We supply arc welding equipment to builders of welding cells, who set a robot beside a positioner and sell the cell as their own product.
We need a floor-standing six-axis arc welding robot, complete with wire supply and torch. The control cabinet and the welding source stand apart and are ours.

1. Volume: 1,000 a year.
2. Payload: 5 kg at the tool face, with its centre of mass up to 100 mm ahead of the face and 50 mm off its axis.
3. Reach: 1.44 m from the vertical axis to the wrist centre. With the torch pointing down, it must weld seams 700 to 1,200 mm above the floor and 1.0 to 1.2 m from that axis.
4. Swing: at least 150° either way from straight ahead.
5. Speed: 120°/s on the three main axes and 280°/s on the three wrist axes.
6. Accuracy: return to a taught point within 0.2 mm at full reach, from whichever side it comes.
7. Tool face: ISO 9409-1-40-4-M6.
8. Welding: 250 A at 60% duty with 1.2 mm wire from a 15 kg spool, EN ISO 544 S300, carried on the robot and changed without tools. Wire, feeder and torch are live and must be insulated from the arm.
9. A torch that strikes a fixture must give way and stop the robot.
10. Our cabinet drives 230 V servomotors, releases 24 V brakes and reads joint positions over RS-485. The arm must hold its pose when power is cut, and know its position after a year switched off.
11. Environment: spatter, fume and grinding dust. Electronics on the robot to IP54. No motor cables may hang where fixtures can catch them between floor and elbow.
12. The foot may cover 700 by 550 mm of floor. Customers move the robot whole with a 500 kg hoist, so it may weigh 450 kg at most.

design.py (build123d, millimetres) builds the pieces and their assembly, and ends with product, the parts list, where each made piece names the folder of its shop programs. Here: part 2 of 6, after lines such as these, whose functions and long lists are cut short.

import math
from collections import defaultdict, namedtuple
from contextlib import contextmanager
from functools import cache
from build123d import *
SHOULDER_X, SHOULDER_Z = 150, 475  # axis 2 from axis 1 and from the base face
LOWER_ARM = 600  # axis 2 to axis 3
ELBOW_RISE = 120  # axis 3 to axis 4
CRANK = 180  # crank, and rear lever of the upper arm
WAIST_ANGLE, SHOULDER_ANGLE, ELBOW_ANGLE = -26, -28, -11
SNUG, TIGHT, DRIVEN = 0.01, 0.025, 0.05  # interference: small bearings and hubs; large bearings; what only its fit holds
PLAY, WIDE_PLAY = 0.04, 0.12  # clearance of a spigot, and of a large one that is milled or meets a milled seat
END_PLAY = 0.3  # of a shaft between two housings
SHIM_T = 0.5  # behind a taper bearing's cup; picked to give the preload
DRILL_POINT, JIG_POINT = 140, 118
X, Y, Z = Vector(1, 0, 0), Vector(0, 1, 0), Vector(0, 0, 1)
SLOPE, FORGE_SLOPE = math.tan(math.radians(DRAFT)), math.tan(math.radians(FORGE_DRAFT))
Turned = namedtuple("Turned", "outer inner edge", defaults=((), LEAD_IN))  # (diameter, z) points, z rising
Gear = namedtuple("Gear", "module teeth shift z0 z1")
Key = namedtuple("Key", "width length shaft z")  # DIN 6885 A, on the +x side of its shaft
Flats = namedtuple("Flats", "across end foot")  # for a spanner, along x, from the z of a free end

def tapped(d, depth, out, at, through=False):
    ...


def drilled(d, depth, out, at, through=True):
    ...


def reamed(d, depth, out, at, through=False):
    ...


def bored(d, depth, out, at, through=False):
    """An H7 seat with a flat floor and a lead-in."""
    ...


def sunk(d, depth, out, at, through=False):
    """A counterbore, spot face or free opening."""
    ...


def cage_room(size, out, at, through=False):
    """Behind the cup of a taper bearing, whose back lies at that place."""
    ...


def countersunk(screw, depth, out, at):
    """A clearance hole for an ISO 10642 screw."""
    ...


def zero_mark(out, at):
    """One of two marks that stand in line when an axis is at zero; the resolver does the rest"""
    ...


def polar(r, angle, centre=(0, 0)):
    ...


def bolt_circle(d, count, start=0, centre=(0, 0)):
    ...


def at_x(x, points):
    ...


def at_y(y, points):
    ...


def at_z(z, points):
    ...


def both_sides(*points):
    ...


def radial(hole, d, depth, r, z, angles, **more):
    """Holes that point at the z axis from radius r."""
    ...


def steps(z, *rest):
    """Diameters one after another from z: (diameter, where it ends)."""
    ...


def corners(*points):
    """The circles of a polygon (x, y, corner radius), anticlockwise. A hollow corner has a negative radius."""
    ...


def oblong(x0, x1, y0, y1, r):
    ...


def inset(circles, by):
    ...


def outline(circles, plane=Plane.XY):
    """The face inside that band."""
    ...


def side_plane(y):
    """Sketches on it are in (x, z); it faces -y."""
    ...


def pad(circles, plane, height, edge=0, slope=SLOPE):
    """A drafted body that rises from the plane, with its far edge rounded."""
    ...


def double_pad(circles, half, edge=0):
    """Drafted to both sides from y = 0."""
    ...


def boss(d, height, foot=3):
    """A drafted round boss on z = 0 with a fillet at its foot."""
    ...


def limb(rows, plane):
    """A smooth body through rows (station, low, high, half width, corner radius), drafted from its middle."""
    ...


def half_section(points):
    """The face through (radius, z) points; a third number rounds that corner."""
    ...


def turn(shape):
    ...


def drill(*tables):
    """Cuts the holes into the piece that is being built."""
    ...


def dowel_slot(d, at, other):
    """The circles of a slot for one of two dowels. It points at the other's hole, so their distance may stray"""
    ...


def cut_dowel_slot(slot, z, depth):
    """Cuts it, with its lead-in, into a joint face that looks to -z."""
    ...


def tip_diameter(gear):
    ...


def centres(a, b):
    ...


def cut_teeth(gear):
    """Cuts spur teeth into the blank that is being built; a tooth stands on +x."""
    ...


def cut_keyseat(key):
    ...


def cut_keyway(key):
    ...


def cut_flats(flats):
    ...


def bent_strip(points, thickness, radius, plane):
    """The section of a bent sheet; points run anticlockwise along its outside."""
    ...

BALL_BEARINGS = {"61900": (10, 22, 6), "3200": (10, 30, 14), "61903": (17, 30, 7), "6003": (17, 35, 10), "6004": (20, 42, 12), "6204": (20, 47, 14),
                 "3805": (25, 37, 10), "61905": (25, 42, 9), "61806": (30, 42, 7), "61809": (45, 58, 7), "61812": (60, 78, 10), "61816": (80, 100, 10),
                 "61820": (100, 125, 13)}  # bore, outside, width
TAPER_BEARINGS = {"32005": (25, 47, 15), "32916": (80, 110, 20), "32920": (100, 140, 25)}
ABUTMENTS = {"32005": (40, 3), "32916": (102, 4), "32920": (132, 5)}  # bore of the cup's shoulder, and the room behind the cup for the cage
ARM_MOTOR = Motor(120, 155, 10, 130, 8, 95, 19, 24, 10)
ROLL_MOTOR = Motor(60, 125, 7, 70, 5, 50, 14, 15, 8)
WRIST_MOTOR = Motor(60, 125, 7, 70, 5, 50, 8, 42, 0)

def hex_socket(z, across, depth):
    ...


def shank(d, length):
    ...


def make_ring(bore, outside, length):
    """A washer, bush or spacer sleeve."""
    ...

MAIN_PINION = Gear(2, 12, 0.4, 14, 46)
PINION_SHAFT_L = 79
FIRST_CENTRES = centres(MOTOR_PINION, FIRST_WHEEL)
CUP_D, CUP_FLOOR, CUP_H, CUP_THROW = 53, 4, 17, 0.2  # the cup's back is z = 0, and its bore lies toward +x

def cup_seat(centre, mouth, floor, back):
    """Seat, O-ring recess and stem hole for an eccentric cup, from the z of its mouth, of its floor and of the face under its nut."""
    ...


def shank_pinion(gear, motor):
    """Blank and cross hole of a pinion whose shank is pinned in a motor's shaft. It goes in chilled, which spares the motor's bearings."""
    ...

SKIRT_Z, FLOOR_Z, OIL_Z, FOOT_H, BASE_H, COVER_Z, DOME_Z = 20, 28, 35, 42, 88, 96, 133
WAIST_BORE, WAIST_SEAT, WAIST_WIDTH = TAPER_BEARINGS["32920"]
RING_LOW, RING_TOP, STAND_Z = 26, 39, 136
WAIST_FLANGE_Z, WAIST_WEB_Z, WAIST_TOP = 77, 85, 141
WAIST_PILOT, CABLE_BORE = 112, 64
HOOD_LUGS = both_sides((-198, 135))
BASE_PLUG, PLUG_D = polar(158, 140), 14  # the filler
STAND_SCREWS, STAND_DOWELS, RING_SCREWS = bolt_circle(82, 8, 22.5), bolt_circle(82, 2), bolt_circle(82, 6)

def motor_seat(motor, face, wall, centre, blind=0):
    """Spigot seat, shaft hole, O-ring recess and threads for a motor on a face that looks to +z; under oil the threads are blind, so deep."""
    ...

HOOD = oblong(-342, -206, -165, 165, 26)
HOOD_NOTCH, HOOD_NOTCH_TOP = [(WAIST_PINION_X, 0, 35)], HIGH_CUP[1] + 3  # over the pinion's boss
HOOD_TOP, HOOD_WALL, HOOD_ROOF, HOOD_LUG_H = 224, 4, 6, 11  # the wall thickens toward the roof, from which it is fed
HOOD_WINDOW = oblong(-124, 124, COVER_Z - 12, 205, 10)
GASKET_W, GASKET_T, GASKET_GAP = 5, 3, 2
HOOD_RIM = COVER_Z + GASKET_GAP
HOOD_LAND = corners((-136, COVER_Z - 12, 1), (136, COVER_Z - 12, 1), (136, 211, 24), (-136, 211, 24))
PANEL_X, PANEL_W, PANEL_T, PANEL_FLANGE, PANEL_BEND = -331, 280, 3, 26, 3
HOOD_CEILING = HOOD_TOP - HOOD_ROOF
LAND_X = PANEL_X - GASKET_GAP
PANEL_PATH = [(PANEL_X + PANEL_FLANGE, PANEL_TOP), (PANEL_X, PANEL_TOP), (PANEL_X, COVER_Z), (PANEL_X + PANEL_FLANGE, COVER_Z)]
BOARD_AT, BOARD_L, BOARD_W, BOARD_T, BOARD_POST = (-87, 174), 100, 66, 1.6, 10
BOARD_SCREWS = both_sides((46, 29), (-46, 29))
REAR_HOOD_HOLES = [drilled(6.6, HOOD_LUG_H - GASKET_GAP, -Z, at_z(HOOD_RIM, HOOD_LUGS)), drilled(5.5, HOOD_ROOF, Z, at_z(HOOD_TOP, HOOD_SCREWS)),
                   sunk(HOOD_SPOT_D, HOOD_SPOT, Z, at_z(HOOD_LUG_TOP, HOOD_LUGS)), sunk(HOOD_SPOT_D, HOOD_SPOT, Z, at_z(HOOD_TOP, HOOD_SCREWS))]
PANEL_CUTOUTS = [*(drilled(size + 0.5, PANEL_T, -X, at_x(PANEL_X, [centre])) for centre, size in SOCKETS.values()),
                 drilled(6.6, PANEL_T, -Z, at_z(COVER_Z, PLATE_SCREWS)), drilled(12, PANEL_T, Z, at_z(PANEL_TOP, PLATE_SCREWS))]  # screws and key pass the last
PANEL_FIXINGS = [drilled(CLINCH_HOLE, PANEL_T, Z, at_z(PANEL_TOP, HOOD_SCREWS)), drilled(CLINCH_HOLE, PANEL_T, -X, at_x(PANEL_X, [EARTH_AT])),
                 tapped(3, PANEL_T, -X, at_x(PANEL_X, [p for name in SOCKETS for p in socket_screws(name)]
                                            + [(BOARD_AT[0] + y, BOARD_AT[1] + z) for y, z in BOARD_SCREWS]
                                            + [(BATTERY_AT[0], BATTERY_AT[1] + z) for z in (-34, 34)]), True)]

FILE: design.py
@cache
def rear_hood_room(land):
    with BuildPart() as room:
        add(pad(inset(HOOD, HOOD_WALL), Plane.XY.offset(HOOD_RIM), HOOD_CEILING - HOOD_RIM, 4, 1.6 * SLOPE))
        extrude(outline(HOOD_LAND, Plane.YZ.offset(land)), 20, dir=-X, mode=Mode.SUBTRACT)
    return room.part


@cache
def rear_hood_casting(land=LAND_X):
    seat = Plane.XY.offset(HOOD_RIM)
    with BuildPart() as hood:
        add(pad(HOOD, seat, HOOD_TOP - HOOD_RIM, 10))
        for x, y in HOOD_LUGS:
            add(pad([(x, y, 9), (x - 14, y, 12)], seat, HOOD_LUG_H - GASKET_GAP))
        add(rear_hood_room(land), mode=Mode.SUBTRACT)
    return hood.part


@cache
def make_rear_hood():
    with BuildPart() as hood:
        add(rear_hood_casting())
        extrude(outline(HOOD_WINDOW, Plane.YZ.offset(PANEL_X)), 20, dir=-X, mode=Mode.SUBTRACT)
        extrude(outline(HOOD_NOTCH, Plane.XY.offset(COVER_Z)), HOOD_NOTCH_TOP - COVER_Z, dir=Z, mode=Mode.SUBTRACT)
        drill(*REAR_HOOD_HOLES)
    return hood.part


@cache
def make_hood_gasket():
    """At its free thickness; at the foot of the window it is tucked under the plate's bend."""
    low = HOOD_RIM - GASKET_T
    with BuildSketch(Plane.XY.offset(low)) as rim:
        add(outline(HOOD))
        add(outline(inset(HOOD, GASKET_W)), mode=Mode.SUBTRACT)
    with BuildPart() as arch:
        extrude(rim.sketch, HOOD_NOTCH_TOP - low)
        extrude(outline(HOOD_NOTCH, Plane.XY.offset(low)), HOOD_NOTCH_TOP - low, dir=Z, mode=Mode.INTERSECT)
    with BuildPart() as gasket:
        extrude(rim.sketch, GASKET_T)
        add(arch.part)
        add([pad(inset(HOOD_NOTCH, GASKET_T), Plane.XY.offset(low), HOOD_NOTCH_TOP - GASKET_T - low, 3),
             pad(inset(HOOD_NOTCH, 1.5), Plane.XY.offset(low), GASKET_GAP, slope=1)], mode=Mode.SUBTRACT)
        extrude(outline(inset(HOOD_WINDOW, -GASKET_W), Plane.YZ.offset(LAND_X)), GASKET_T, dir=X)
        with BuildSketch(Plane.XZ):
            Polygon((LAND_X - GASKET_W, low), (LAND_X + 9, low), (LAND_X + GASKET_T, low + 5), (LAND_X, HOOD_RIM), (LAND_X - GASKET_W, HOOD_RIM), align=None)
        extrude(amount=HOOD_WINDOW[1][0] + HOOD_WINDOW[1][2] + GASKET_W, both=True)
        extrude(outline(HOOD_WINDOW, Plane.YZ.offset(PANEL_X)), 20, both=True, mode=Mode.SUBTRACT)
        split(bisect_by=Plane.XY.offset(low))
    return gasket.part


@cache
def make_connector_plate():
    with BuildPart() as plate:
        extrude(bent_strip(PANEL_PATH, PANEL_T, PANEL_BEND, Plane.XZ), PANEL_W / 2, both=True)
        drill(*PANEL_CUTOUTS, *PANEL_FIXINGS)
    return plate.part


@cache
def make_measurement_board():
    with BuildPart() as board:
        Box(BOARD_L, BOARD_W, BOARD_T, align=(Align.CENTER, Align.CENTER, Align.MIN))
        drill(drilled(3.2, BOARD_T, Z, at_z(BOARD_T, BOARD_SCREWS)))
    return board.part


@cache
def make_panel_socket(size):
    """A round flange socket, fitted from behind, so that it comes out with its harness. The panel's face is z = 0, the mouth looks to +z."""
    with BuildPart() as socket:
        extrude(outline(oblong(-size / 2 - 6, size / 2 + 6, -size / 2 - 6, size / 2 + 6, 3), Plane.XY.offset(-PANEL_T)), 3, dir=-Z)
        turn(Turned(steps(-12, (size, 22))))
        drill(sunk(size - 4, 14, Z, [(0, 0, 22)]), drilled(3.4, 3, Z, at_z(-PANEL_T, bolt_circle(size + 14, 4, 45))))
    return socket.part


@cache
def make_battery():
    with BuildPart() as battery:
        extrude(outline(oblong(-11, 11, -39, 39, 4)), 3, dir=Z)
        add(pad(oblong(-10, 10, -29, 29, 3), Plane.XY, 20, 6))
        drill(drilled(3.4, 3, Z, at_z(3, both_sides((0, 34)))))
    return battery.part


# ======================================================================== Stand and side gearboxes
# A gearbox's own z runs outward from the robot's middle along axis 2. In the case x is forward and y up, or down in the left one; in the lid x points at the motor.
STAND_FLOOR, STAND_HALF, STAND_WALL, STAND_FOOT_R = 160, 70, 14, 108
STAND_SIDE = corners((-100, 146, 6), (88, 146, 20), (152, 203, 60), (182, 276, 6), (0, 276, 40), (-100, 252, 20))
STAND_ROOM = corners((-90, STAND_FLOOR + 1, 8), (90, STAND_FLOOR + 1, 20), (143, 208, 50), (181, 300, 5), (-90, 300, 5))
STAND_FOOT = [(0, STAND_Z), (STAND_FOOT_R, STAND_Z), (STAND_FOOT_R, 150, 6), (66, 166), (0, 166)]
STOP_LUG = corners((-201, 139, 4), (-80, 139, 4), (-80, 190, 4), (-201, 158, 6))
STOP_LUG_HALF = 21
CASE_SCREWS = [(-72, 184), (-22, 184), (28, 184), (78, 184), (124, 216), (-72, 226)]  # x, z on the stand
CASE_DOWELS = [(-47, 205), (75, 216)]
GROMMET_AT, GROMMET_D = (-34, 239), 26  # for the side motors' cables
STAND_CLIP = (-20, 205)  # holds the harness over the shaft; the key comes through the other wall
STAND_HOLES = [
    bored(WAIST_BORE, WAIST_TOP - STAND_Z, -Z, [(0, 0, STAND_Z)]), sunk(CABLE_BORE - 2, 21, -Z, [(0, 0, WAIST_TOP)], True),
    drilled(11, 20, -Z, at_z(WAIST_TOP, STAND_SCREWS)), reamed(8, 20, -Z, at_z(WAIST_TOP, STAND_DOWELS), True), sunk(18, 2, Z, at_z(STAND_FLOOR + 2, STAND_SCREWS)),
    tapped(6, STAND_WALL, -Y, at_y(-STAND_HALF, [STAND_CLIP]), True), drilled(12, STAND_WALL, Y, at_y(STAND_HALF, [STAND_CLIP])),
    zero_mark(-Y, (0, -STAND_FOOT_R, STAND_Z + 4)),
    *(holes for side in (1, -1) for holes in (
        tapped(10, STAND_WALL + 2, Y * side, at_y(side * STAND_HALF, CASE_SCREWS), True),
        reamed(8, STAND_WALL, Y * side, at_y(side * STAND_HALF, CASE_DOWELS), True),
        sunk(GROMMET_D, STAND_WALL, Y * side, at_y(side * STAND_HALF, [GROMMET_AT]), True))),
]

MAIN_WHEEL = Gear(2, 108, -0.4, 104, 130)
MAIN_CENTRES = centres(MAIN_WHEEL, MAIN_PINION)
MOTOR_CENTRES = MAIN_CENTRES + FIRST_CENTRES
GEAR_LINE = 232  # from axis 2 to the motor, degrees from forward
CASE_BACK, CASE_FLOOR, CASE_SKIRT, CASE_JOINT, LID_FACE, LID_PAD, LID_HUB = STAND_HALF, 78, 88, 150, 168, 174, 178
CASE_R, LOBE_R, RIM = 127, 82, 13  # at the joint
MAIN_BORE, MAIN_SEAT, MAIN_WIDTH = TAPER_BEARINGS["32916"]
MAIN_INNER, MAIN_OUTER = MAIN_WHEEL.z0 - MAIN_WIDTH, 166.5  # backs of the two cups
MAIN_SHOULDER, MAIN_CAGE = ABUTMENTS["32916"]
LID_CEILING, RIM_SEAT, RIM_SPOT_D, RIM_BOSS_R = 160, 159, 16, 15  # a boss inside the lid keeps 7 of wall between each rim screw's spot face and the oil
SHAFT_END, SHAFT_WALL, SHAFT_CAP = 62, 20, 65  # a cap shuts the oil out of the hollow shaft
SIDE_PINION_Z = 85
SIDE_CUP_AT = (MAIN_CENTRES, -CUP_THROW)
INNER_CUP, OUTER_CUP = (SIDE_PINION_Z - CUP_FLOOR, 75), (SIDE_PINION_Z + PINION_SHAFT_L + END_PLAY + CUP_FLOOR, LID_PAD)  # z of each cup's back, and of its nut
CARRIER_SPIGOT = 3
SPRING_Y, SPRING_LOW, SPRING_HIGH = 92, 154, 535  # plane of the springs; their pivots over axis 2, on the case and on the arm
SPRING_GAP = 9  # from that plane to each boss
LUG_BACK, LUG_TOP, EYE_BOLT_X = 114, 156, 38
LUG = corners((-42, 100, 4), (66, 85, 4), (58, LUG_TOP + 2, 5), (20, LUG_TOP + 2, 4), (10, 171, 10), (-16, 171, 14))
EYE_BOLT_AT = (EYE_BOLT_X, LUG_TOP, (LUG_BACK + CASE_JOINT) / 2)
HUB_SCREWS, HUB_DOWELS = bolt_circle(46, 6, 30), bolt_circle(62, 2)
CARRIER_SCREWS = bolt_circle(132, 6, 30)
SPOOL_BOSSES = bolt_circle(176, 4, 45)
CASE_CLIP, CASE_CLIP_LEAN = (24, -160), 12  # holds the harness under axis 2, and leans back toward the bow that it makes
ARM_STOP_AT = polar(106, 199)  # just beyond its range the lower arm meets it, with its back or with its lug
ARM_STOP_D, ARM_STOP_SUNK, BUFFER_D = 20, 22, 25
ARM_STOP = Turned(steps(-ARM_STOP_SUNK, (ARM_STOP_D - PLAY, 30)))
FLANK = math.degrees(math.acos((CASE_R - LOBE_R) / MOTOR_CENTRES))  # the way that the straight walls face
LID_OUTLINE = [(0, 0, CASE_R), (MOTOR_CENTRES, 0, LOBE_R)]


def on_flank(part, inward=RIM / 2):
    return polar(CASE_R + part * (LOBE_R - CASE_R) - inward, FLANK, (part * MOTOR_CENTRES, 0))


def in_case(points):
    """Points or circles of the lid, in the case's coordinates."""
    return [(*polar(y, GEAR_LINE + 90, polar(x, GEAR_LINE)), *rest) for x, y, *rest in points]


def from_stand(points):
    return [(x - SHOULDER_X, z - SHOULDER_Z, *rest) for x, z, *rest in points]


RIM_SCREWS = [(RIM / 2 - CASE_R, 0), (MOTOR_CENTRES + LOBE_R - RIM / 2, 0), *both_sides(polar(CASE_R - RIM / 2, 128), on_flank(0), on_flank(0.5), on_flank(1))]
RIM_DOWELS, LID_DOWEL_DEPTH = both_sides(on_flank(0.25)), 7
LID_SLOT, CASE_SLOT = dowel_slot(6, *RIM_DOWELS), dowel_slot(8, *from_stand(CASE_DOWELS))  # the left case has two holes, reamed with the stand
CASE_PLUG_Z = 132
CASE_DRAIN = polar(LOBE_R + 1, 270, polar(MOTOR_CENTRES, GEAR_LINE))  # at the bottom of the sump, under the motor's pinion
CASE_FILLER = in_case(both_sides(on_flank(0.12, -1)))[1]  # its lip sets the oil's level
CASE_PLUGS = [(-Y, (*CASE_DRAIN, CASE_PLUG_Z)), (Vector(*polar(1, GEAR_LINE - FLANK)), (*CASE_FILLER, CASE_PLUG_Z))]
SKIRT = corners(*from_stand([(-96, 169, 12), (108, 169, 30), (150, 206, 60), (184, 286, 100), (215, 400, 5), (100, 450, 5), (-30, 350, 5), (-96, 254, 30)]))


def gear_case_holes(left):
    pinion = in_case(both_sides(SIDE_CUP_AT))[left]
    tables = [
        bored(MAIN_SEAT, 18, Z, [(0, 0, MAIN_WHEEL.z0 - 2)]), cage_room("32916", Z, (0, 0, MAIN_INNER)),
        bored(100, MAIN_INNER - MAIN_CAGE - CASE_BACK, Z, [(0, 0, MAIN_INNER - MAIN_CAGE)], True),
        *cup_seat(pinion, INNER_CUP[0] + CUP_H, *INNER_CUP), sunk(30, INNER_CUP[1] - CASE_BACK, -Z, [(*pinion, CASE_BACK)]),
        tapped(6, 14, Z, at_z(CASE_JOINT, in_case(RIM_SCREWS))), reamed(6, 10, Z, at_z(CASE_JOINT, in_case(RIM_DOWELS))),
        drilled(11, CASE_SKIRT - CASE_BACK, -Z, at_z(CASE_BACK, from_stand(CASE_SCREWS))), sunk(18, 5, Z, at_z(CASE_SKIRT, from_stand(CASE_SCREWS))),
        reamed(8, CASE_SKIRT - CASE_BACK, -Z, at_z(CASE_BACK, from_stand(CASE_DOWELS if left else CASE_DOWELS[1:])), True),
        sunk(GROMMET_D, CASE_SKIRT - CASE_BACK, -Z, at_z(CASE_BACK, from_stand([GROMMET_AT])), True),
        tapped(10, 20, -Z, [(0, SPRING_LOW, SPRING_Y + SPRING_GAP)]),
        sunk(32, 4, Y, [Vector(EYE_BOLT_AT) + Y * 4]), tapped(12, 24, Y, [EYE_BOLT_AT]),
        *(tapped(PLUG_D, 17, out, [at], True) for out, at in CASE_PLUGS),
    ]
    if not left:
        return tables + [reamed(ARM_STOP_D, ARM_STOP_SUNK, -Z, at_z(CASE_BACK, [ARM_STOP_AT])), tapped(6, 18, -Z, [(*CASE_CLIP, CASE_BACK)], True)]
    other_hand = lambda p: Vector(Vector(p).X, -Vector(p).Y, Vector(p).Z)
    tables += [tapped(6, 15, -Z, at_z(CASE_BACK, CARRIER_SCREWS)), zero_mark(-Z, (96, 0, CASE_BACK)),
               drilled(12, CASE_SKIRT - CASE_BACK, -Z, at_z(CASE_BACK, [*from_stand([STAND_CLIP]), CASE_CLIP]))]  # a key reaches the harness's clips
    return [h._replace(out=other_hand(h.out), at=[other_hand(p) for p in h.at]) for h in tables]


CASE_LID_HOLES = [
    bored(MAIN_SEAT, MAIN_OUTER + SHIM_T - CASE_JOINT, -Z, [(0, 0, CASE_JOINT)]), cage_room("32916", -Z, (0, 0, MAIN_OUTER + SHIM_T)), bored(100, 8, Z, [(0, 0, LID_HUB)], True),
    *cup_seat(SIDE_CUP_AT, CASE_JOINT, *OUTER_CUP),
    *motor_seat(ARM_MOTOR, LID_PAD, LID_PAD - CASE_JOINT, (MOTOR_CENTRES, 0), blind=12),
    drilled(6.6, RIM_SEAT - CASE_JOINT, Z, at_z(RIM_SEAT, RIM_SCREWS)), sunk(RIM_SPOT_D, LID_PAD - RIM_SEAT, Z, at_z(LID_PAD, RIM_SCREWS)),
    reamed(6, LID_DOWEL_DEPTH, -Z, at_z(CASE_JOINT, RIM_DOWELS[1:])), tapped(8, 16, Z, at_z(LID_HUB, SPOOL_BOSSES)),
]
MAIN_WHEEL_BLANK = Turned(steps(SHAFT_END, (MAIN_BORE + TIGHT, MAIN_WHEEL.z0), (tip_diameter(MAIN_WHEEL), MAIN_WHEEL.z1), (90, MAIN_OUTER - MAIN_WIDTH),
                                (MAIN_BORE + TIGHT, MAIN_OUTER)),
                          steps(SHAFT_END, (20, SHAFT_END + SHAFT_WALL), (SHAFT_CAP, MAIN_OUTER)), 0.8)
WEB_IN, WEB_OUT, WEB_DEPTH = 62, 94, 8  # the forged recess in each face
MAIN_WHEEL_HOLES = [drilled(11, SHAFT_WALL, -Z, at_z(SHAFT_END, HUB_SCREWS)), reamed(8, 11, -Z, at_z(SHAFT_END, HUB_DOWELS))]
CARRIER = Turned(steps(45, (100, 58), (107, 60), (148, CASE_BACK), (100 - PLAY / 2, CASE_BACK + CARRIER_SPIGOT)),
                 steps(45, (84, CASE_BACK + CARRIER_SPIGOT)))  # its spigot stands in the seal's bore
CARRIER_HOLES = [drilled(6.6, 10, -Z, at_z(60, CARRIER_SCREWS)), sunk(11, 6.5, -Z, at_z(60, CARRIER_SCREWS))]


@cache
def stand_room():
    with BuildPart() as room:
        extrude(outline(STAND_ROOM, Plane.XZ), STAND_HALF - STAND_WALL, both=True)
        fillet([e for e in room.edges() if abs((e @ 0.5).Y) > 1], 5)
    return room.part


@cache
def stand_body():
    with BuildPart() as stand:
        add(double_pad(STAND_SIDE, STAND_HALF, 3))
        revolve(half_section(STAND_FOOT), Axis.Z)
        add(double_pad(STOP_LUG, STOP_LUG_HALF, 2))
    return stand.part


@cache
def make_stand():
    with BuildPart() as stand:
        add(stand_body())
        add(stand_room(), mode=Mode.SUBTRACT)
        drill(*STAND_HOLES)
    return stand.part


@cache
def gear_case_casting(left):
    back, joint, rim = Plane.XY.offset(CASE_BACK), Plane.XY.offset(CASE_JOINT), in_case(LID_OUTLINE)
    with BuildPart() as case:
        if left:
            mirror(gear_case_casting(False), Plane.XZ)
        else:
            add(pad(inset(rim, -SLOPE * (CASE_JOINT - CASE_BACK)), back, CASE_JOINT - CASE_BACK))
            add(pad(SKIRT, back, CASE_SKIRT - CASE_BACK, 4))
            add(pad(LUG, Plane.XY.offset(LUG_BACK), CASE_JOINT - LUG_BACK - 1, 2))
            add(pad([(0, SPRING_LOW, 13)], Plane.XY.offset(LUG_BACK), SPRING_Y + SPRING_GAP - LUG_BACK))
            add(pad(inset(rim, RIM), joint, CASE_FLOOR - CASE_JOINT, 6), mode=Mode.SUBTRACT)
            with Locations((0, 0, CASE_FLOOR)):
                add(boss(156, MAIN_WHEEL.z0 - 2 - CASE_FLOOR))
            with Locations((*polar(MAIN_CENTRES, GEAR_LINE), CASE_FLOOR)):
                add(boss(66, INNER_CUP[0] + CUP_H - CASE_FLOOR))
            add(pad([(*ARM_STOP_AT, 20)], back, 30, 3))
    return case.part


@cache
def make_right_gear_case():
    with BuildPart() as case:
        add(gear_case_casting(False))
        drill(*gear_case_holes(False))
        cut_dowel_slot(CASE_SLOT, CASE_BACK, CASE_SKIRT - CASE_BACK)
    return case.part


@cache
def make_left_gear_case():
    with BuildPart() as case:
        add(gear_case_casting(True))
        drill(*gear_case_holes(True))
    return case.part


@cache
def lid_rim_bosses():
    with BuildPart() as bosses:
        add([pad([(x, y, RIM_BOSS_R)], Plane.XY.offset(LID_CEILING + 1), CASE_JOINT - LID_CEILING - 1) for x, y in RIM_SCREWS])
        extrude(outline(inset(LID_OUTLINE, RIM / 2), Plane.XY.offset(CASE_JOINT)), LID_FACE - CASE_JOINT, dir=Z, mode=Mode.INTERSECT)
    return bosses.part


@cache
def case_lid_casting():
    joint, ceiling = Plane.XY.offset(CASE_JOINT), Plane.XY.offset(LID_CEILING)
    motor_pad = [(MAIN_CENTRES, 0, 34), (MOTOR_CENTRES, 0, 78)]
    with BuildPart() as lid:
        add(pad(LID_OUTLINE, joint, LID_FACE - CASE_JOINT, 12))
        add(pad(inset(LID_OUTLINE, RIM), joint, LID_CEILING - CASE_JOINT, 4), mode=Mode.SUBTRACT)
        add(lid_rim_bosses())
        for shape, top, edge in (([(0, 0, 68)], LID_HUB, 4), (motor_pad, LID_PAD, 0), *(([(x, y, 11)], LID_HUB, 0) for x, y in SPOOL_BOSSES)):
            add([pad(shape, ceiling, top - LID_CEILING, edge), pad(shape, ceiling, CASE_JOINT - LID_CEILING)])
    return lid.part


@cache
def make_case_lid():
    with BuildPart() as lid:
        add(case_lid_casting())
        drill(*CASE_LID_HOLES)
        cut_dowel_slot(LID_SLOT, CASE_JOINT, LID_DOWEL_DEPTH)
    return lid.part


def web_recess(face, way, over=4):
    floor = face - way * WEB_DEPTH
    return half_section([(WEB_IN - over * FORGE_SLOPE, face + way * over), (WEB_IN + WEB_DEPTH * FORGE_SLOPE, floor, 4),
                         (WEB_OUT - WEB_DEPTH * FORGE_SLOPE, floor, 4), (WEB_OUT + over * FORGE_SLOPE, face + way * over)])


@cache
def make_main_wheel():
    with BuildPart() as wheel:
        turn(MAIN_WHEEL_BLANK)
        revolve([web_recess(MAIN_WHEEL.z0, -1), web_recess(MAIN_WHEEL.z1, 1)], Axis.Z, mode=Mode.SUBTRACT)
        drill(*MAIN_WHEEL_HOLES)
        cut_teeth(MAIN_WHEEL)
    return wheel.part


@cache
def make_bearing_carrier():
    with BuildPart() as carrier:
        turn(CARRIER)
        drill(*CARRIER_HOLES)
    return carrier.part


@cache
def make_eye_bolt():
    """DIN 580 M12."""
    with BuildPart() as bolt:
        with Locations(Location((0, 0, 26), (90, 0, 0))):
            Torus(21, 6)
        split(bisect_by=Plane.XY.offset(1))
        revolve(half_section([*shank(12, 20.5), (6, 0), (15, 0), (15, 4.5), (4, 10), (0, 10)]), Axis.Z)
    return bolt.part


@cache
def make_oil_plug():
    """DIN 906 M14 x 1.5."""
    with BuildPart() as plug:
        turn(Turned(steps(-10, (PLUG_D, 0))))
        hex_socket(0, 7, 5)
    return plug.part


@cache
def make_arm_stop():
    with BuildPart() as pin:
        turn(ARM_STOP)
    return pin.part


@cache
def make_buffer_sleeve():
    return make_ring(ARM_STOP_D - 1, 30, 25)


@cache
def make_buffer(height):
    with BuildPart() as buffer:
        revolve(half_section([*shank(6, 8), (3, 0), (BUFFER_D / 2, 0), (BUFFER_D / 2, height, 4), (0, height)]), Axis.Z)
    return buffer.part

# ======================================================================== Lower arm, crank, rod and springs (z along the arm from axis 2)
ARM_ROWS = [(0, -66, 84, 53, 14), (120, -48, 80, 52, 14), (270, -40, 71, 50, 14), (450, -39, 58, 47, 14), (LOWER_ARM, -30, 31, 42, 12)]
ARM_ROOM_ROWS = [(100, -30, 62, 39, 8), (270, -33, 63, 41, 8), (420, -32, 53, 40, 8), (500, -29, 42, 32, 8), (570, -22, 29, 18, 8)]
BARREL_R, BARREL_HALF, CHEEK_IN = 89, 58, 42
CRANK_ROOM = corners((120, -66, 3), (69, -38, 6), (80, 5, 60), (69, 135, 30), (-10, 228, 20), (-125, 228, 3), (-125, -115, 3), (120, -115, 3))
HEAD_R, HEAD_HALF, HEAD_IN = 34, 45, 22
HEAD_SLOT = corners((-70, 545, 3), (5, 545, 20), (80, 490, 3), (80, 660, 3), (-70, 660, 3))  # the harness leaves between the elbow pins
ARM_HUB_D, ARM_HUB_Y, SPRING_BOSS_R = 100, 67, 15
CHEEK_CLIP, WALL_CLIP = (8, 150), (59.5, 10, 345)  # hold the harness
HATCH_Z, HATCH_X, HATCH_T = 330, -41, 2  # a hand hole in the back, below the place that the rod's upper eye swings to
HATCH = oblong(-30, 30, HATCH_Z - 56, HATCH_Z + 56, 10)
HATCH_OPENING = oblong(-22, 22, HATCH_Z - 40, HATCH_Z + 40, 10)
HATCH_SCREWS = [(0, HATCH_Z - 48), (0, HATCH_Z + 48)]
HATCH_HOLES = [drilled(4.5, HATCH_T, Z, at_z(HATCH_T, HATCH_SCREWS))]
ARM_BUFFERS = [(59, 0, 415), (83, -44, 24)]
ARM_LUG = corners((11, -78, 3), (17, -114, 4), (35, -109, 8), (56, -56, 3))  # on the right cheek; it meets the stop
ROD_BUFFER = (-39, 0, 255)  # meets the rod when axis 3 is 67 degrees from axis 2, either way
ARM_CLAMPS = [(-22, 112), (52, 112), (0, 400), (0, 490)]  # these holes clamp the casting on the mill; gear cases and springs hide them
ARM_CLAMP_HOLES = [drilled(6.5, 24, Y * side, at_y(side * ARM_ROWS[0][3], ARM_CLAMPS)) for side in (1, -1)]
LOWER_ARM_HOLES = [
    bored(MAIN_BORE + PLAY, ARM_HUB_Y - SHAFT_END, -Y, [(0, -ARM_HUB_Y, 0)]), tapped(10, SHAFT_END - CHEEK_IN, -Y, at_y(-SHAFT_END, HUB_SCREWS), True),
    reamed(8, 10, -Y, at_y(-SHAFT_END, HUB_DOWELS)),
    bored(125, 13, Y, [(0, BARREL_HALF, 0)]), sunk(119, 3, Y, [(0, BARREL_HALF - 13, 0)], True),
    *(holes for side in (1, -1) for holes in (
        bored(25, 7, Y * side, [(0, side * HEAD_HALF, LOWER_ARM)]), sunk(21, 3, Y * side, [(0, side * (HEAD_HALF - 7), LOWER_ARM)]),
        tapped(20, HEAD_HALF - HEAD_IN, Y * side, [(0, side * HEAD_HALF, LOWER_ARM)], True),
        tapped(10, 20, Y * side, [(0, side * (SPRING_Y - SPRING_GAP), SPRING_HIGH)]))),
    tapped(6, 11, -Y, at_y(-CHEEK_IN - 11, [CHEEK_CLIP]), True), drilled(8, 11, Y, at_y(CHEEK_IN + 11, [CHEEK_CLIP])),
    sunk(16, 4, -X, [Vector(WALL_CLIP) - X * 4]), tapped(6, 9, X, [Vector(WALL_CLIP) + X * 9], True),
    tapped(4, 12, -X, at_x(HATCH_X, HATCH_SCREWS), True), sunk(28, 7, X, [Vector(p) + X * 7 for p in ARM_BUFFERS]), tapped(6, 9, X, ARM_BUFFERS),
    sunk(28, 2, -X, [Vector(ROD_BUFFER) - X * 2]), tapped(6, 8, -X, [ROD_BUFFER], True),
    zero_mark(X, (BARREL_R - 1, 50, 0)), zero_mark(X, (HEAD_R - 0.5, 38, LOWER_ARM)),
]

CRANK_IN, CRANK_OUT = 20, 39  # the lever's faces
CRANK_NUT = CRANK_OUT - 1  # a stiff nut clamps the pin, the rod's bearings and their spacers to the lever
CRANK_LEVER = [(0, 0, 48), (-CRANK, 0, 24)]
ROD_PIN_D, ROD_SEAT, ROD_BEARING_W = BALL_BEARINGS["6003"]
CRANK_HOLES = [tapped(10, 20, Y, at_y(SHAFT_END, HUB_SCREWS)), reamed(8, 10, Y, at_y(SHAFT_END, HUB_DOWELS)),
               reamed(ROD_PIN_D, CRANK_NUT - CRANK_IN, Y, [(-CRANK, CRANK_NUT, 0)], True), drilled(20, SHAFT_END - CRANK_IN, Y, [(0, SHAFT_END, 0)]),
               sunk(25, CRANK_OUT - CRANK_NUT, Y, [(-CRANK, CRANK_OUT, 0)])]
ROD_D, ROD_WALL, EYE_R, EYE_HALF, EYE_NECK = 34, 3, 24, 18, 40
ROD_EYE = [(0, 0, EYE_R), (EYE_NECK - 3, 4 - EYE_R, 3), (EYE_NECK - 3, EYE_R - 4, 3)]
ROD_EYE_HOLES = [*(bored(ROD_SEAT, ROD_BEARING_W, Z * side, [(0, 0, side * EYE_HALF)]) for side in (1, -1)), sunk(31, 2 * EYE_HALF, Z, [(0, 0, EYE_HALF)], True)]
ROD_TUBE_HOLES = [drilled(3, ROD_WALL + 1, X, [(ROD_D / 2, 0, EYE_NECK + 30)])]  # vent for welding
CRANK_PIN_END = 56
CRANK_PIN = Turned(steps(-EYE_HALF - 6, (22, -EYE_HALF), (ROD_PIN_D + SNUG, CRANK_NUT - 1), (12, CRANK_PIN_END)))
CRANK_PIN_HEAD = Flats(19, -EYE_HALF - 6, -EYE_HALF - 2)
SPRING_D, SPRING_WIRE, SPRING_COILS = 40, 6, 55
HOOK_D = SPRING_D - SPRING_WIRE
SPRING_FREE = SPRING_COILS * SPRING_WIRE + 2 * HOOK_D
SPRING_FITTED = math.dist((0, SPRING_LOW), polar(SPRING_HIGH, 90 - SHOULDER_ANGLE)) + HOOK_D
COLLAR_W = SPRING_GAP - 0.5
SPRING_COLLAR = Turned(steps(0, (HOOK_D - SPRING_WIRE - 0.1, SPRING_WIRE / 2 + 0.2), (32, COLLAR_W)), steps(0, (14, COLLAR_W)))  # two make a sheave for a hook


@cache
def lower_arm_body():
    with BuildPart() as arm:
        add(limb(ARM_ROWS, Plane.XY))
        add(double_pad([(0, 0, BARREL_R)], BARREL_HALF, 4))
        add(double_pad([(0, LOWER_ARM, HEAD_R)], HEAD_HALF, 2))
        add(pad([(0, 0, ARM_HUB_D / 2)], side_plane(-CHEEK_IN), ARM_HUB_Y - CHEEK_IN))
        add(pad(ARM_LUG, Plane.XZ, BARREL_HALF - 4.5))
        for side in (1, -1):
            add(pad([(0, SPRING_HIGH, SPRING_BOSS_R)], side_plane(side * 35), -side * (SPRING_Y - SPRING_GAP - 35)))
        extrude(outline(HATCH, Plane.YZ.offset(HATCH_X)), 6, dir=X)
    return arm.part


@cache
def lower_arm_room():
    with BuildPart() as room:
        add(limb(ARM_ROOM_ROWS, Plane.XY))
        extrude(outline(CRANK_ROOM, Plane.XZ), CHEEK_IN, both=True)
        extrude(outline(HEAD_SLOT, Plane.XZ), HEAD_IN, both=True)
        extrude(outline(HATCH_OPENING, Plane.YZ.offset(-20)), 45, dir=-X)
    return room.part


@cache
def make_lower_arm():
    with BuildPart() as arm:
        add(lower_arm_body())
        add(lower_arm_room(), mode=Mode.SUBTRACT)
        drill(*ARM_CLAMP_HOLES, *LOWER_ARM_HOLES)
    return arm.part


@cache
def make_arm_hatch():
    with BuildPart() as hatch:
        extrude(outline(HATCH), HATCH_T, dir=Z)
        drill(*HATCH_HOLES)
    return hatch.part


@cache
def crank_casting():
    with BuildPart() as crank:
        add(pad(CRANK_LEVER, side_plane(CRANK_IN), CRANK_IN - CRANK_OUT, 3))
        with Locations(Plane((0, CRANK_OUT, 0), z_dir=Y).location):
            add(boss(78, SHAFT_END - CRANK_OUT, 2))
    return crank.part


@cache
def make_crank():
    with BuildPart() as crank:
        add(crank_casting())
        drill(*CRANK_HOLES)
    return crank.part


@cache
def make_crank_pin():
    with BuildPart() as pin:
        turn(CRANK_PIN)
        cut_flats(CRANK_PIN_HEAD)
    return pin.part


@cache
def make_rod_eye():
    with BuildPart() as eye:
        extrude(outline(ROD_EYE), EYE_HALF, both=True)
        drill(*ROD_EYE_HOLES)
    return eye.part


@cache
def make_rod_tube():
    with BuildPart() as tube:
        with BuildSketch(Plane.XY.offset(EYE_NECK)):
            Circle(ROD_D / 2)
            Circle(ROD_D / 2 - ROD_WALL, mode=Mode.SUBTRACT)
        extrude(amount=LOWER_ARM - 2 * EYE_NECK)
        drill(*ROD_TUBE_HOLES)
    return tube.part


@cache
def make_balance_spring():
    """The coils are drawn as a tube, and the hooks as far as the middle of their wire"""
    with BuildPart() as spring:
        turn(Turned(*(steps(HOOK_D - 1, (HOOK_D + wire, SPRING_FITTED - HOOK_D + 1)) for wire in (SPRING_WIRE, -SPRING_WIRE)), 0))
        with Locations((0, 0, HOOK_D / 2), (0, 0, SPRING_FITTED - HOOK_D / 2)):
            Torus(HOOK_D / 2, SPRING_WIRE / 2, rotation=(90, 0, 0))
        with Locations((0, 0, HOOK_D + 1), (0, 0, SPRING_FITTED - HOOK_D - 1)):
            Cylinder(SPRING_WIRE / 2 - 0.2, HOOK_D, rotation=(0, 90, 0))
        split(bisect_by=Plane.XY)
        split(bisect_by=Plane.XY.offset(SPRING_FITTED), keep=Keep.BOTTOM)
    return spring.part


@cache
def make_spring_collar():
    with BuildPart() as collar:
        turn(SPRING_COLLAR)
    return collar.part


@cache
def make_shoulder_screw():
    """ISO 7379, 12 x 18, M10; the shoulder's end is z = 0."""
    with BuildPart() as screw:
        turn(Turned(steps(-16, (10, 0), (12 - PLAY, 2 * SPRING_GAP), (18, 2 * SPRING_GAP + 8))))
        hex_socket(2 * SPRING_GAP + 8, 6, 5)
    return screw.part


# ======================================================================== Elbow housing and axis 4 (origin on axis 3)
ALONG = Plane((0, 0, 0), x_dir=Z, z_dir=X)  # rows along x, from low z to high z
NOSE_X, NOSE_D = 120, 126
HOUSING_ROWS = [(-104, 56, 188, 68, 26), (-40, 56, 188, 68, 28), (30, 56, 186, 67, 36), (96, 61, 179, 59, 54)]
HOUSING_ROOM_ROWS = [(-92, 64, 180, 60, 20), (-40, 64, 180, 60, 22), (30, 64, 178, 58, 30), (88, 70, 170, 50, 45)]
EAR_R, EAR_IN, EAR_OUT, WEB_Y, WEB_OUTER = 45, 48, 82, 54, 70
ROD_BOSS_R, ROD_BOSS_Y, ROD_SHIM = 15, 52, 1  # a milled boss inside each web; a shim on each side is picked to fill the gap and to line up the rod
YOKE_ROWS = [(0, -44, 44, 76, 8), (28, -50, 66, 76, 20), (58, -62, 100, 76, 44), (90, -76, 113, 75, 58), (125, -84, 111, 70, 62), (150, -84, 94, 58, 54)]
YOKE_GAP = oblong(-EAR_IN, EAR_IN, -70, 54, 8)
REAR_WEB = [(-CRANK - 14, -6, 28), (-138, -24, 42), (-62, 22, -24), (-30, 70, 10), (-30, 100, 10), (-142, 100, 10), (-161, 32, -7)]
CHAMBER_FRONT, CHAMBER_FLOOR, CHAMBER_LEDGE, CHAMBER_BACK, GEAR_COVER_T = -96, -110, -113, -156, 15
GEAR_COVER_BACK = CHAMBER_BACK - GEAR_COVER_T
# The roll gears' z is the housing's x, except for the motor pinion, which has its own
ROLL_WHEEL = Gear(1.25, 96, -0.4, -126, -112)
ROLL_PINION = Gear(1.25, 12, 0.4, -128, CHAMBER_FLOOR)
ROLL_FIRST = Gear(0.8, 84, -0.4, -151, -143)
ROLL_MOTOR_PINION = Gear(0.8, 13, 0.4, -14, -4)
TUBE_AT = (0, ELBOW_RISE)  # y, z
ROLL_LEAN = 24  # of the pinion shaft from straight above the tube
ROLL_PINION_AT = polar(centres(ROLL_WHEEL, ROLL_PINION), 90 + ROLL_LEAN, TUBE_AT)
ROLL_MOTOR_AT = (0, ROLL_PINION_AT[1] + math.sqrt(centres(ROLL_FIRST, ROLL_MOTOR_PINION) ** 2 - ROLL_PINION_AT[0] ** 2))
CHAMBER = [(*TUBE_AT, 74), (*ROLL_MOTOR_AT, 40), (*ROLL_PINION_AT, 48)]
CHAMBER_ROOM, CHAMBER_POCKET = inset(CHAMBER, 10), inset(CHAMBER, 12)
CHAMBER_SCREWS = [*(polar(69, a, TUBE_AT) for a in (20, -40, -140)), polar(71, 168, TUBE_AT), polar(43, 145, ROLL_PINION_AT), (45, 191.5)]
CHAMBER_DOWELS = [polar(69, -10, TUBE_AT), polar(43, 170, ROLL_PINION_AT)]
FEEDER_POSTS, POST_SEAT = both_sides((20, 28), (-66, 28)), 196
ROLL_STOP_X = FEEDER_POSTS[0][0]
ROLL_LUG = (0, -33, ROLL_STOP_X)  # a screw's head under the roll shaft meets a screw from above, beyond the range
ELBOW_CLIP = (-122, 60)  # holds the harness
WEB_LOCK = -(WEB_Y + WEB_OUTER) / 2  # a set screw locks the rod pin
TOOLING_HOLE = (-95, 12)  # clamps the casting on the mill
HOUSING_PLUG = (-14, 70, 122)  # in the left side; the roll stop is seen through it
ELBOW_BORE, ELBOW_SEAT, ELBOW_WIDTH = TAPER_BEARINGS["32005"]
ELBOW_CUP, ELBOW_PIN_END = 56, 79  # a seal shuts the bearing's inner side, and a cap its outer side
ELBOW_SEAL = ELBOW_CUP - ABUTMENTS["32005"][1]  # the mouth of its seat
# The roll pinion's bearings sit in eccentric sleeves. With the cover on, one hexagon key goes through it, the rear sleeve and the hollow pinion shaft
# into the front sleeve, and turns both alike: 0.15 of play either way. Set screws lock them from the side. The seat lies toward +x, by the mark
ROLL_SLEEVE_D, ROLL_SLEEVE_L, SETTING_KEY, SETTING_BORE = 26, 9, 3, 4
_, ROLL_SEAT_D, ROLL_SEAT_L = BALL_BEARINGS["61900"]
ROLL_SLEEVE_AT = polar(-CUP_THROW, ROLL_LEAN, ROLL_PINION_AT)
ROLL_SLEEVE = Turned(steps(-ROLL_SLEEVE_L, (ROLL_SLEEVE_D - PLAY / 2, 0)), edge=0.3)
ROLL_SLEEVE_HOLES = [bored(ROLL_SEAT_D, ROLL_SEAT_L, Z, [(CUP_THROW, 0, 0)]), sunk(18, 0.5, Z, [(CUP_THROW, 0, -ROLL_SEAT_L)]),
                     drilled(SETTING_KEY, ROLL_SLEEVE_L - ROLL_SEAT_L, Z, [(CUP_THROW, 0, -ROLL_SEAT_L)]), drilled(2, 0.5, -Z, [(7, 0, -ROLL_SLEEVE_L)], False)]
SLEEVE_HEXAGON = SETTING_KEY + PLAY
SLEEVE_MOUTHS = (CHAMBER_FLOOR, CHAMBER_BACK - END_PLAY)
SLEEVE_LOCKS = [(x + way * (ROLL_SEAT_L + 1), ROLL_SLEEVE_AT[0] - ROLL_SLEEVE_D / 2, ROLL_SLEEVE_AT[1]) for x, way in zip(SLEEVE_MOUTHS, (1, -1))]
FRONT_LOCK_HOLES, REAR_LOCK_HOLES = ([drilled(4.5, 25, -Y, [Vector(tip) - Y * 36], False)._replace(point=JIG_POINT), tapped(4, 11.5, -Y, [Vector(tip) - Y * 11], True)]
                                     for tip in SLEEVE_LOCKS)
# Grease goes in beside the pinion, on the right side, and the old comes out at a plug under the wheel
ROLL_NIPPLE = (-124, ROLL_PINION_AT[0] - CHAMBER[2][2] + 0.7, 176)
ROLL_DRAIN = (-136, 0, ELBOW_RISE - CHAMBER[0][2])
ROLL_GREASE_HOLES = [tapped(6, 13, -Y, [ROLL_NIPPLE], True), tapped(PLUG_D, 12, -Z, [ROLL_DRAIN], True)]
ELBOW_HOUSING_HOLES = [
    bored(110, 13, X, at_x(NOSE_X, [TUBE_AT])), bored(100, 11, X, at_x(NOSE_X - 13, [TUBE_AT])), sunk(94, 9, X, at_x(NOSE_X - 24, [TUBE_AT]), True),
    bored(78, 10, -X, at_x(CHAMBER_FLOOR, [TUBE_AT])), sunk(73, 9, -X, at_x(CHAMBER_FLOOR + 10, [TUBE_AT]), True),
    bored(ROLL_SLEEVE_D, ROLL_SLEEVE_L, -X, at_x(CHAMBER_FLOOR, [ROLL_SLEEVE_AT])),
    zero_mark(X, (EAR_R, 52, 0)), zero_mark(Y, (NOSE_X - 8, NOSE_D / 2, ELBOW_RISE)),
    tapped(5, 13, -X, at_x(CHAMBER_BACK, CHAMBER_SCREWS)), reamed(5, 9, -X, at_x(CHAMBER_BACK, CHAMBER_DOWELS)),
    tapped(8, 19, Z, at_z(POST_SEAT, FEEDER_POSTS), True), tapped(12, 19, Z, [(ROLL_STOP_X, 0, POST_SEAT)], True), tapped(6, 10, -Y, at_y(-WEB_OUTER, [ELBOW_CLIP])),
    *(holes for side in (1, -1) for holes in (
        bored(ELBOW_SEAT, EAR_OUT - ELBOW_CUP, Y * side, [(0, side * EAR_OUT, 0)]), cage_room("32005", Y * side, (0, side * ELBOW_CUP, 0)),
        bored(35, ELBOW_SEAL - EAR_IN, Y * side, [(0, side * ELBOW_SEAL, 0)], True),
        reamed(ROD_PIN_D, WEB_OUTER - ROD_BOSS_Y, Y * side, [(-CRANK, side * WEB_OUTER, 0)], True))),
    *(drilled(6.5, WEB_OUTER - WEB_Y, Y * side, at_y(side * WEB_OUTER, [TOOLING_HOLE])) for side in (1, -1)), tapped(6, 36, -X, [(-CRANK - 42, WEB_LOCK, 0)], True),
]
HOUSING_PLUG_HOLE = tapped(PLUG_D, 14, Y, [Vector(HOUSING_PLUG) + Y * 3], True)
ELBOW_PIN = Turned(steps(HEAD_IN + 1, (20, HEAD_HALF - 7), (ELBOW_BORE, ELBOW_PIN_END)))  # M20 x 1.5 into the arm, M25 x 1.5 for the lock nut
ELBOW_PIN_HOLES = [drilled(4, 5, Z, at_z(ELBOW_PIN_END, both_sides((0, 7))), False)]  # for a pin wrench
ROD_PIN = Turned(steps(-WEB_OUTER, (ROD_PIN_D + SNUG, WEB_Y)) + steps(WEB_Y + 1, (ROD_PIN_D + DRIVEN, WEB_OUTER)))  # the end that goes in last grips
TUBE_START, TUBE_TAPER, TUBE_END, TUBE_D, WRIST_D, TUBE_BORE, TUBE_SEAT = 122, 340, 585, 100, 94, 82, 87
ROLL_KEY = Key(6, 14, 60, -118)
ROLL_FIRST_KEY = Key(3, 10, 10, -149.5)
ROLL_SHIM_X = CHAMBER_FLOOR + BALL_BEARINGS["61812"][2]  # the shim is picked so that the nut preloads the two bearings lightly
ROLL_SHAFT = Turned(steps(-142, (55, -126), (60 + 2 * SNUG, ROLL_SHIM_X + SHIM_T), (66, NOSE_X - 24), (80 + 2 * SNUG, NOSE_X - 14), (90, TUBE_START), (TUBE_SEAT + DRIVEN, TUBE_START + 24)),
                    steps(-142, (45, TUBE_START + 24)))
ROOT_SCREWS, ROOT_SCREW_X = (45, 135, 225, 315), TUBE_START + 12
WRIST_SCREWS, WRIST_SCREW_X = (30, 150, 210, 330), TUBE_END - 8
BLOCK_X, BLOCK_L, BLOCK_W, BLOCK_DROP = 295, 60, 42, 115  # the block under the forearm that takes extra equipment
BLOCK_SCREWS = (BLOCK_X - 18, BLOCK_X + 18)
ROLL_SHAFT_HOLES = [*radial(tapped, 6, 12, TUBE_SEAT / 2 + TIGHT, ROOT_SCREW_X, ROOT_SCREWS), tapped(6, 12, -Y, [ROLL_LUG], True)]
SPIGOT_L, BEARING_PLATE_T = 16, 16
PLATE_FACE = TUBE_END - SPIGOT_L
FOREARM_TUBE = Turned([(TUBE_D, TUBE_START), (TUBE_D, TUBE_TAPER), (WRIST_D, TUBE_END - 20), (WRIST_D, TUBE_END)],
                      steps(TUBE_START, (TUBE_SEAT, TUBE_START + 25), (TUBE_BORE, PLATE_FACE - BEARING_PLATE_T), (TUBE_SEAT, TUBE_END)))
FOREARM_TUBE_HOLES = [*radial(countersunk, 6, 8, TUBE_D / 2, ROOT_SCREW_X, ROOT_SCREWS), *radial(countersunk, 4, 5, WRIST_D / 2, WRIST_SCREW_X, WRIST_SCREWS),
                      tapped(6, 10, -Y, [(0, -TUBE_D / 2, x) for x in BLOCK_SCREWS], True), zero_mark(X, (TUBE_D / 2, 0, TUBE_START + 5))._replace(point=JIG_POINT)]
BLOCK_HOLES = [drilled(6.6, 22, -Y, [(0, -TUBE_D / 2 - 19, x) for x in BLOCK_SCREWS]), sunk(11, BLOCK_DROP - TUBE_D / 2 - 19, -Y, [(0, -BLOCK_DROP, x) for x in BLOCK_SCREWS]),
               tapped(8, 16, -Y, [(0, -BLOCK_DROP, BLOCK_X)])]
ROLL_WHEEL_BLANK = Turned(steps(-130, (72, ROLL_WHEEL.z0), (tip_diameter(ROLL_WHEEL), ROLL_WHEEL.z1), (71, CHAMBER_FLOOR)), steps(-130, (60, CHAMBER_FLOOR)))
ROLL_PINION_BLANK = Turned(steps(CHAMBER_BACK - ROLL_SEAT_L, (10 + SNUG, ROLL_FIRST.z1), (12.5, ROLL_PINION.z0), (tip_diameter(ROLL_PINION), ROLL_PINION.z1),
                                 (10 + SNUG, CHAMBER_FLOOR + ROLL_SEAT_L)), steps(CHAMBER_BACK - ROLL_SEAT_L, (SETTING_BORE, CHAMBER_FLOOR + ROLL_SEAT_L)), 0.4)
ROLL_FIRST_BLANK = Turned(steps(CHAMBER_BACK, (17, ROLL_FIRST.z0), (tip_diameter(ROLL_FIRST), ROLL_FIRST.z1)), steps(CHAMBER_BACK, (10, ROLL_FIRST.z1)), 0.3)
ROLL_MOTOR_PINION_BLANK, ROLL_MOTOR_PINION_HOLES = shank_pinion(ROLL_MOTOR_PINION, ROLL_MOTOR)


def rod_bosses(face):
    return [pad([(-CRANK, 0, ROD_BOSS_R)], side_plane(side * WEB_Y), side * (WEB_Y - face)) for side in (1, -1)]


@cache
def elbow_housing_body():
    with BuildPart() as housing:
        add([limb(YOKE_ROWS, Plane.XY), *double_pad([(0, 0, EAR_R + 1)], EAR_OUT, 9)])
        extrude(outline(YOKE_GAP, Plane.YZ), NOSE_X, both=True, mode=Mode.SUBTRACT)
        add(limb(HOUSING_ROWS, ALONG))
        add(pad([(*TUBE_AT, NOSE_D / 2 + 1)], Plane.YZ.offset(62), NOSE_X - 62, 3))
        add(pad(CHAMBER, Plane.YZ.offset(CHAMBER_BACK), CHAMBER_FRONT - CHAMBER_BACK, 8))
        for side in (1, -1):
            add(pad(REAR_WEB, side_plane(side * WEB_Y), side * (WEB_Y - WEB_OUTER), 7))
        add(rod_bosses(ROD_BOSS_Y))
        for x, y in FEEDER_POSTS[::2]:
            add(pad(oblong(x - 15, x + 15, -y - 15, y + 15, 12), Plane.XY.offset(POST_SEAT - 20), 20))
    return housing.part


@cache
def elbow_housing_rooms():
    return [limb(HOUSING_ROOM_ROWS, ALONG), pad(CHAMBER_ROOM, Plane.YZ.offset(CHAMBER_BACK), CHAMBER_LEDGE - CHAMBER_BACK)]


@cache
def make_elbow_housing():
    with BuildPart() as housing:
        add(elbow_housing_body())
        add(elbow_housing_rooms(), mode=Mode.SUBTRACT)
        extrude(outline(CHAMBER_POCKET, Plane.YZ.offset(CHAMBER_LEDGE)), CHAMBER_FLOOR - CHAMBER_LEDGE, dir=X, mode=Mode.SUBTRACT)
        drill(*ELBOW_HOUSING_HOLES, HOUSING_PLUG_HOLE, *FRONT_LOCK_HOLES, *ROLL_GREASE_HOLES)
    return housing.part


@cache
def make_elbow_pin():
    with BuildPart() as pin:
        turn(ELBOW_PIN)
        drill(*ELBOW_PIN_HOLES)
    return pin.part


@cache
def make_rod_pin():
    with BuildPart() as pin:
        turn(ROD_PIN)
    return pin.part


@cache
def make_roll_shaft():
    with BuildPart() as shaft:
        turn(ROLL_SHAFT)
        cut_keyseat(ROLL_KEY)
        drill(*ROLL_SHAFT_HOLES)
    return shaft.part


@cache
def make_forearm_tube():
    with BuildPart() as tube:
        turn(FOREARM_TUBE)
        drill(*FOREARM_TUBE_HOLES)
    return tube.part


@cache
def make_equipment_block():
    with BuildPart() as block:
        with BuildSketch(Plane.XY.offset(BLOCK_X - BLOCK_L / 2)):
            add(outline(oblong(-BLOCK_W / 2, BLOCK_W / 2, -BLOCK_DROP, 0, 6)))
            Circle(TUBE_D / 2, mode=Mode.SUBTRACT)
        extrude(amount=BLOCK_L, dir=Z)
        drill(*BLOCK_HOLES)
    return block.part


@cache
def make_roll_wheel():
    with BuildPart() as wheel:
        turn(ROLL_WHEEL_BLANK)
        cut_keyway(ROLL_KEY)
        cut_teeth(ROLL_WHEEL)
    return wheel.part


@cache
def make_roll_pinion_shaft():
    with BuildPart() as shaft:
        turn(ROLL_PINION_BLANK)
        cut_keyseat(ROLL_FIRST_KEY)
        cut_teeth(ROLL_PINION)
    return shaft.part


@cache
def make_eccentric_sleeve():
    with BuildPart() as sleeve:
        turn(ROLL_SLEEVE)
        drill(*ROLL_SLEEVE_HOLES)
        with BuildSketch():
            with Locations((CUP_THROW, 0)):
                RegularPolygon(SLEEVE_HEXAGON / 2, 6, major_radius=False)
        extrude(amount=-ROLL_SLEEVE_L, mode=Mode.SUBTRACT)
    return sleeve.part


@cache
def make_roll_first_wheel():
    with BuildPart() as wheel:
        turn(ROLL_FIRST_BLANK)
        cut_keyway(ROLL_FIRST_KEY)
        cut_teeth(ROLL_FIRST)
    return wheel.part


@cache
def make_roll_motor_pinion():
    with BuildPart() as pinion:
        turn(ROLL_MOTOR_PINION_BLANK)
        drill(*ROLL_MOTOR_PINION_HOLES)
        cut_teeth(ROLL_MOTOR_PINION)
    return pinion.part


# ======================================================================== Drives of axes 5 and 6
# These pieces are drawn as seen from behind: x to the robot's right, y up, z rearward from axis 3.
def from_behind(points):
    return [(-y, z, *rest) for y, z, *rest in points[::-1]]


BELT_PITCH, BELT_W, BELT_TEETH, LARGE_PULLEY = 3, 9, 82, 60  # HTD 3M
SMALL_PULLEYS = {"bend": (18, 61.2), "turn": (20, 59.95)}  # teeth, and the centres that suit the belt; 20 keep the turn motor under 4000 rpm
PULLEY_HUB, PULLEY_RIM, PULLEY_FACE = 7.5, 1.2, 10.3
PULLEY_L = PULLEY_HUB + 2 * PULLEY_RIM + PULLEY_FACE
WRIST_MOTOR_Y = 38
WRIST_MOTORS = [(side * WRIST_MOTOR_Y, ELBOW_RISE - math.sqrt(apart ** 2 - WRIST_MOTOR_Y ** 2)) for side, (_, apart) in zip((1, -1), SMALL_PULLEYS.values())]
POST_L, MOTOR_PLATE_T, STAY_L = 45, 8, 140
MOTOR_PLATE_Z = POST_L - GEAR_COVER_BACK
MOTOR_FACE = MOTOR_PLATE_Z + MOTOR_PLATE_T
PLATE_POSTS = [(-50, 112), (50, 112), (0, 58)]
MOTOR_POST = Turned(steps(0, (20, POST_L)), steps(0, (6.6, POST_L)))  # aluminium: the three lead the motors' heat to the housing, at 0.3 K a watt
COVER_STAYS = [(-58, 138), (0, 100)]
PLATE_CLIP = (10, 114, MOTOR_FACE)  # holds the cables of axis 6 clear of the pulleys
MOTOR_COVER = [(-60, 50, 20), (60, 50, 20), (50, 143, 30), (-50, 143, 30)]
MOTOR_COVER_WALL = 2.5
MOTOR_COVER_BACK = MOTOR_FACE + STAY_L + MOTOR_COVER_WALL
NOTCH_AT, NOTCH_D = (130, 13 - GEAR_COVER_BACK), 20  # y, z of the harness's grommet in the right side
NOTCH_X = MOTOR_COVER[1][0] + MOTOR_COVER[1][2] - SLOPE * (NOTCH_AT[1] + GEAR_COVER_BACK)
GEAR_COVER_PROUD = 0.5  # of the chamber's wall; it leaves 1 of metal beside the outermost counterbore
GEAR_COVER = [(-60, 50, 20), (60, 50, 20), (50, 143, 30), *from_behind(inset(CHAMBER[1:], -GEAR_COVER_PROUD)), (-50, 143, 30)]
GEAR_COVER_SLOT, GEAR_COVER_DOWEL_DEPTH = dowel_slot(5, *from_behind(CHAMBER_DOWELS)), 8
GEAR_COVER_HOLES = [
    bored(42, 12, Z, at_z(-GEAR_COVER_BACK, [TUBE_AT])), sunk(36, 3, Z, at_z(3 - CHAMBER_BACK, [TUBE_AT]), True),
    bored(ROLL_SLEEVE_D, ROLL_SLEEVE_L + END_PLAY, -Z, at_z(-CHAMBER_BACK, from_behind([ROLL_SLEEVE_AT]))),
    tapped(6, 6, Z, at_z(-GEAR_COVER_BACK, from_behind([ROLL_SLEEVE_AT])), True),  # for the setting key; a set screw plugs it
    *motor_seat(ROLL_MOTOR, -GEAR_COVER_BACK, GEAR_COVER_T, ROLL_MOTOR_AT)[:-1],
    tapped(5, GEAR_COVER_T, Z, at_z(-GEAR_COVER_BACK, bolt_circle(ROLL_MOTOR.circle, 4, 45, ROLL_MOTOR_AT)[:3]), True),
    drilled(5.5, GEAR_COVER_T, Z, at_z(-GEAR_COVER_BACK, from_behind(CHAMBER_SCREWS))), sunk(9, 5.5, Z, at_z(-GEAR_COVER_BACK, from_behind(CHAMBER_SCREWS))),
    reamed(5, GEAR_COVER_DOWEL_DEPTH, -Z, at_z(-CHAMBER_BACK, from_behind(CHAMBER_DOWELS)[1:])), tapped(6, GEAR_COVER_T, Z, at_z(-GEAR_COVER_BACK, PLATE_POSTS), True),
]
COVER_LOCK_HOLES = [h._replace(out=X, at=[(-p.Y, p.Z, -p.X) for p in h.at]) for h in REAR_LOCK_HOLES]
MOTOR_PLATE = corners((-70, 40, 8), (70, 40, 8), (70, 122, 8), (-30, 122, 10), (-48, 148, 8), (-70, 148, 10))
# Each motor shifts 0.8 either way on its M4 screws, to tension its belt.
MOTOR_PLATE_HOLES = [sunk(WRIST_MOTOR.spigot + 2, MOTOR_PLATE_T, Z, at_z(MOTOR_FACE, WRIST_MOTORS), True), drilled(6.6, MOTOR_PLATE_T, Z, at_z(MOTOR_FACE, PLATE_POSTS)),
                     tapped(4, MOTOR_PLATE_T, Z, at_z(MOTOR_FACE, [p for at in WRIST_MOTORS for p in bolt_circle(WRIST_MOTOR.circle, 4, 45, at)]), True),
                     tapped(5, MOTOR_PLATE_T, Z, at_z(MOTOR_FACE, COVER_STAYS), True), tapped(6, MOTOR_PLATE_T, Z, [PLATE_CLIP], True)]
OUTER_SHAFT_D, OUTER_SHAFT_BORE, INNER_SHAFT_D = 20, 12, 10  # ground shafting, one inside the other
OUTER_SHAFT_ENDS, INNER_SHAFT_ENDS = (-191, 593), (-214.5, 617)
# N6 seats for drawn-cup needle bearings HK1010; the bevel pinion's press fit gives the front one half of its grip
OUTER_SHAFT_HOLES = [reamed(14 - grip, 10, Z * side, [(0, 0, end)])._replace(point=JIG_POINT) for side, end, grip in zip((-1, 1), OUTER_SHAFT_ENDS, (2 * SNUG, SNUG))]
# The small pulleys are keyed. The large ones drive by the dog points of two set screws, which stand in holes of the shafts.
PULLEY_SCREWS, DOG_D, DOG_L = (120, 240), 2.5, 2
HUB_MIDDLES = {OUTER_SHAFT_D: GEAR_COVER_BACK - 1 - PULLEY_HUB / 2, INNER_SHAFT_D: INNER_SHAFT_ENDS[0] + PULLEY_HUB / 2}
DOG_HOLES = {d: [h._replace(point=JIG_POINT) for h in radial(drilled, DOG_D, DOG_L + 0.2, d / 2, z, PULLEY_SCREWS, through=False)] for d, z in HUB_MIDDLES.items()}
CROSS_PIN = 3
INNER_PIN_X = INNER_SHAFT_ENDS[1] - 4
INNER_SHAFT_HOLES = [reamed(CROSS_PIN, INNER_SHAFT_D + 2, X, [(INNER_SHAFT_D / 2 + 1, 0, INNER_PIN_X)], True)]
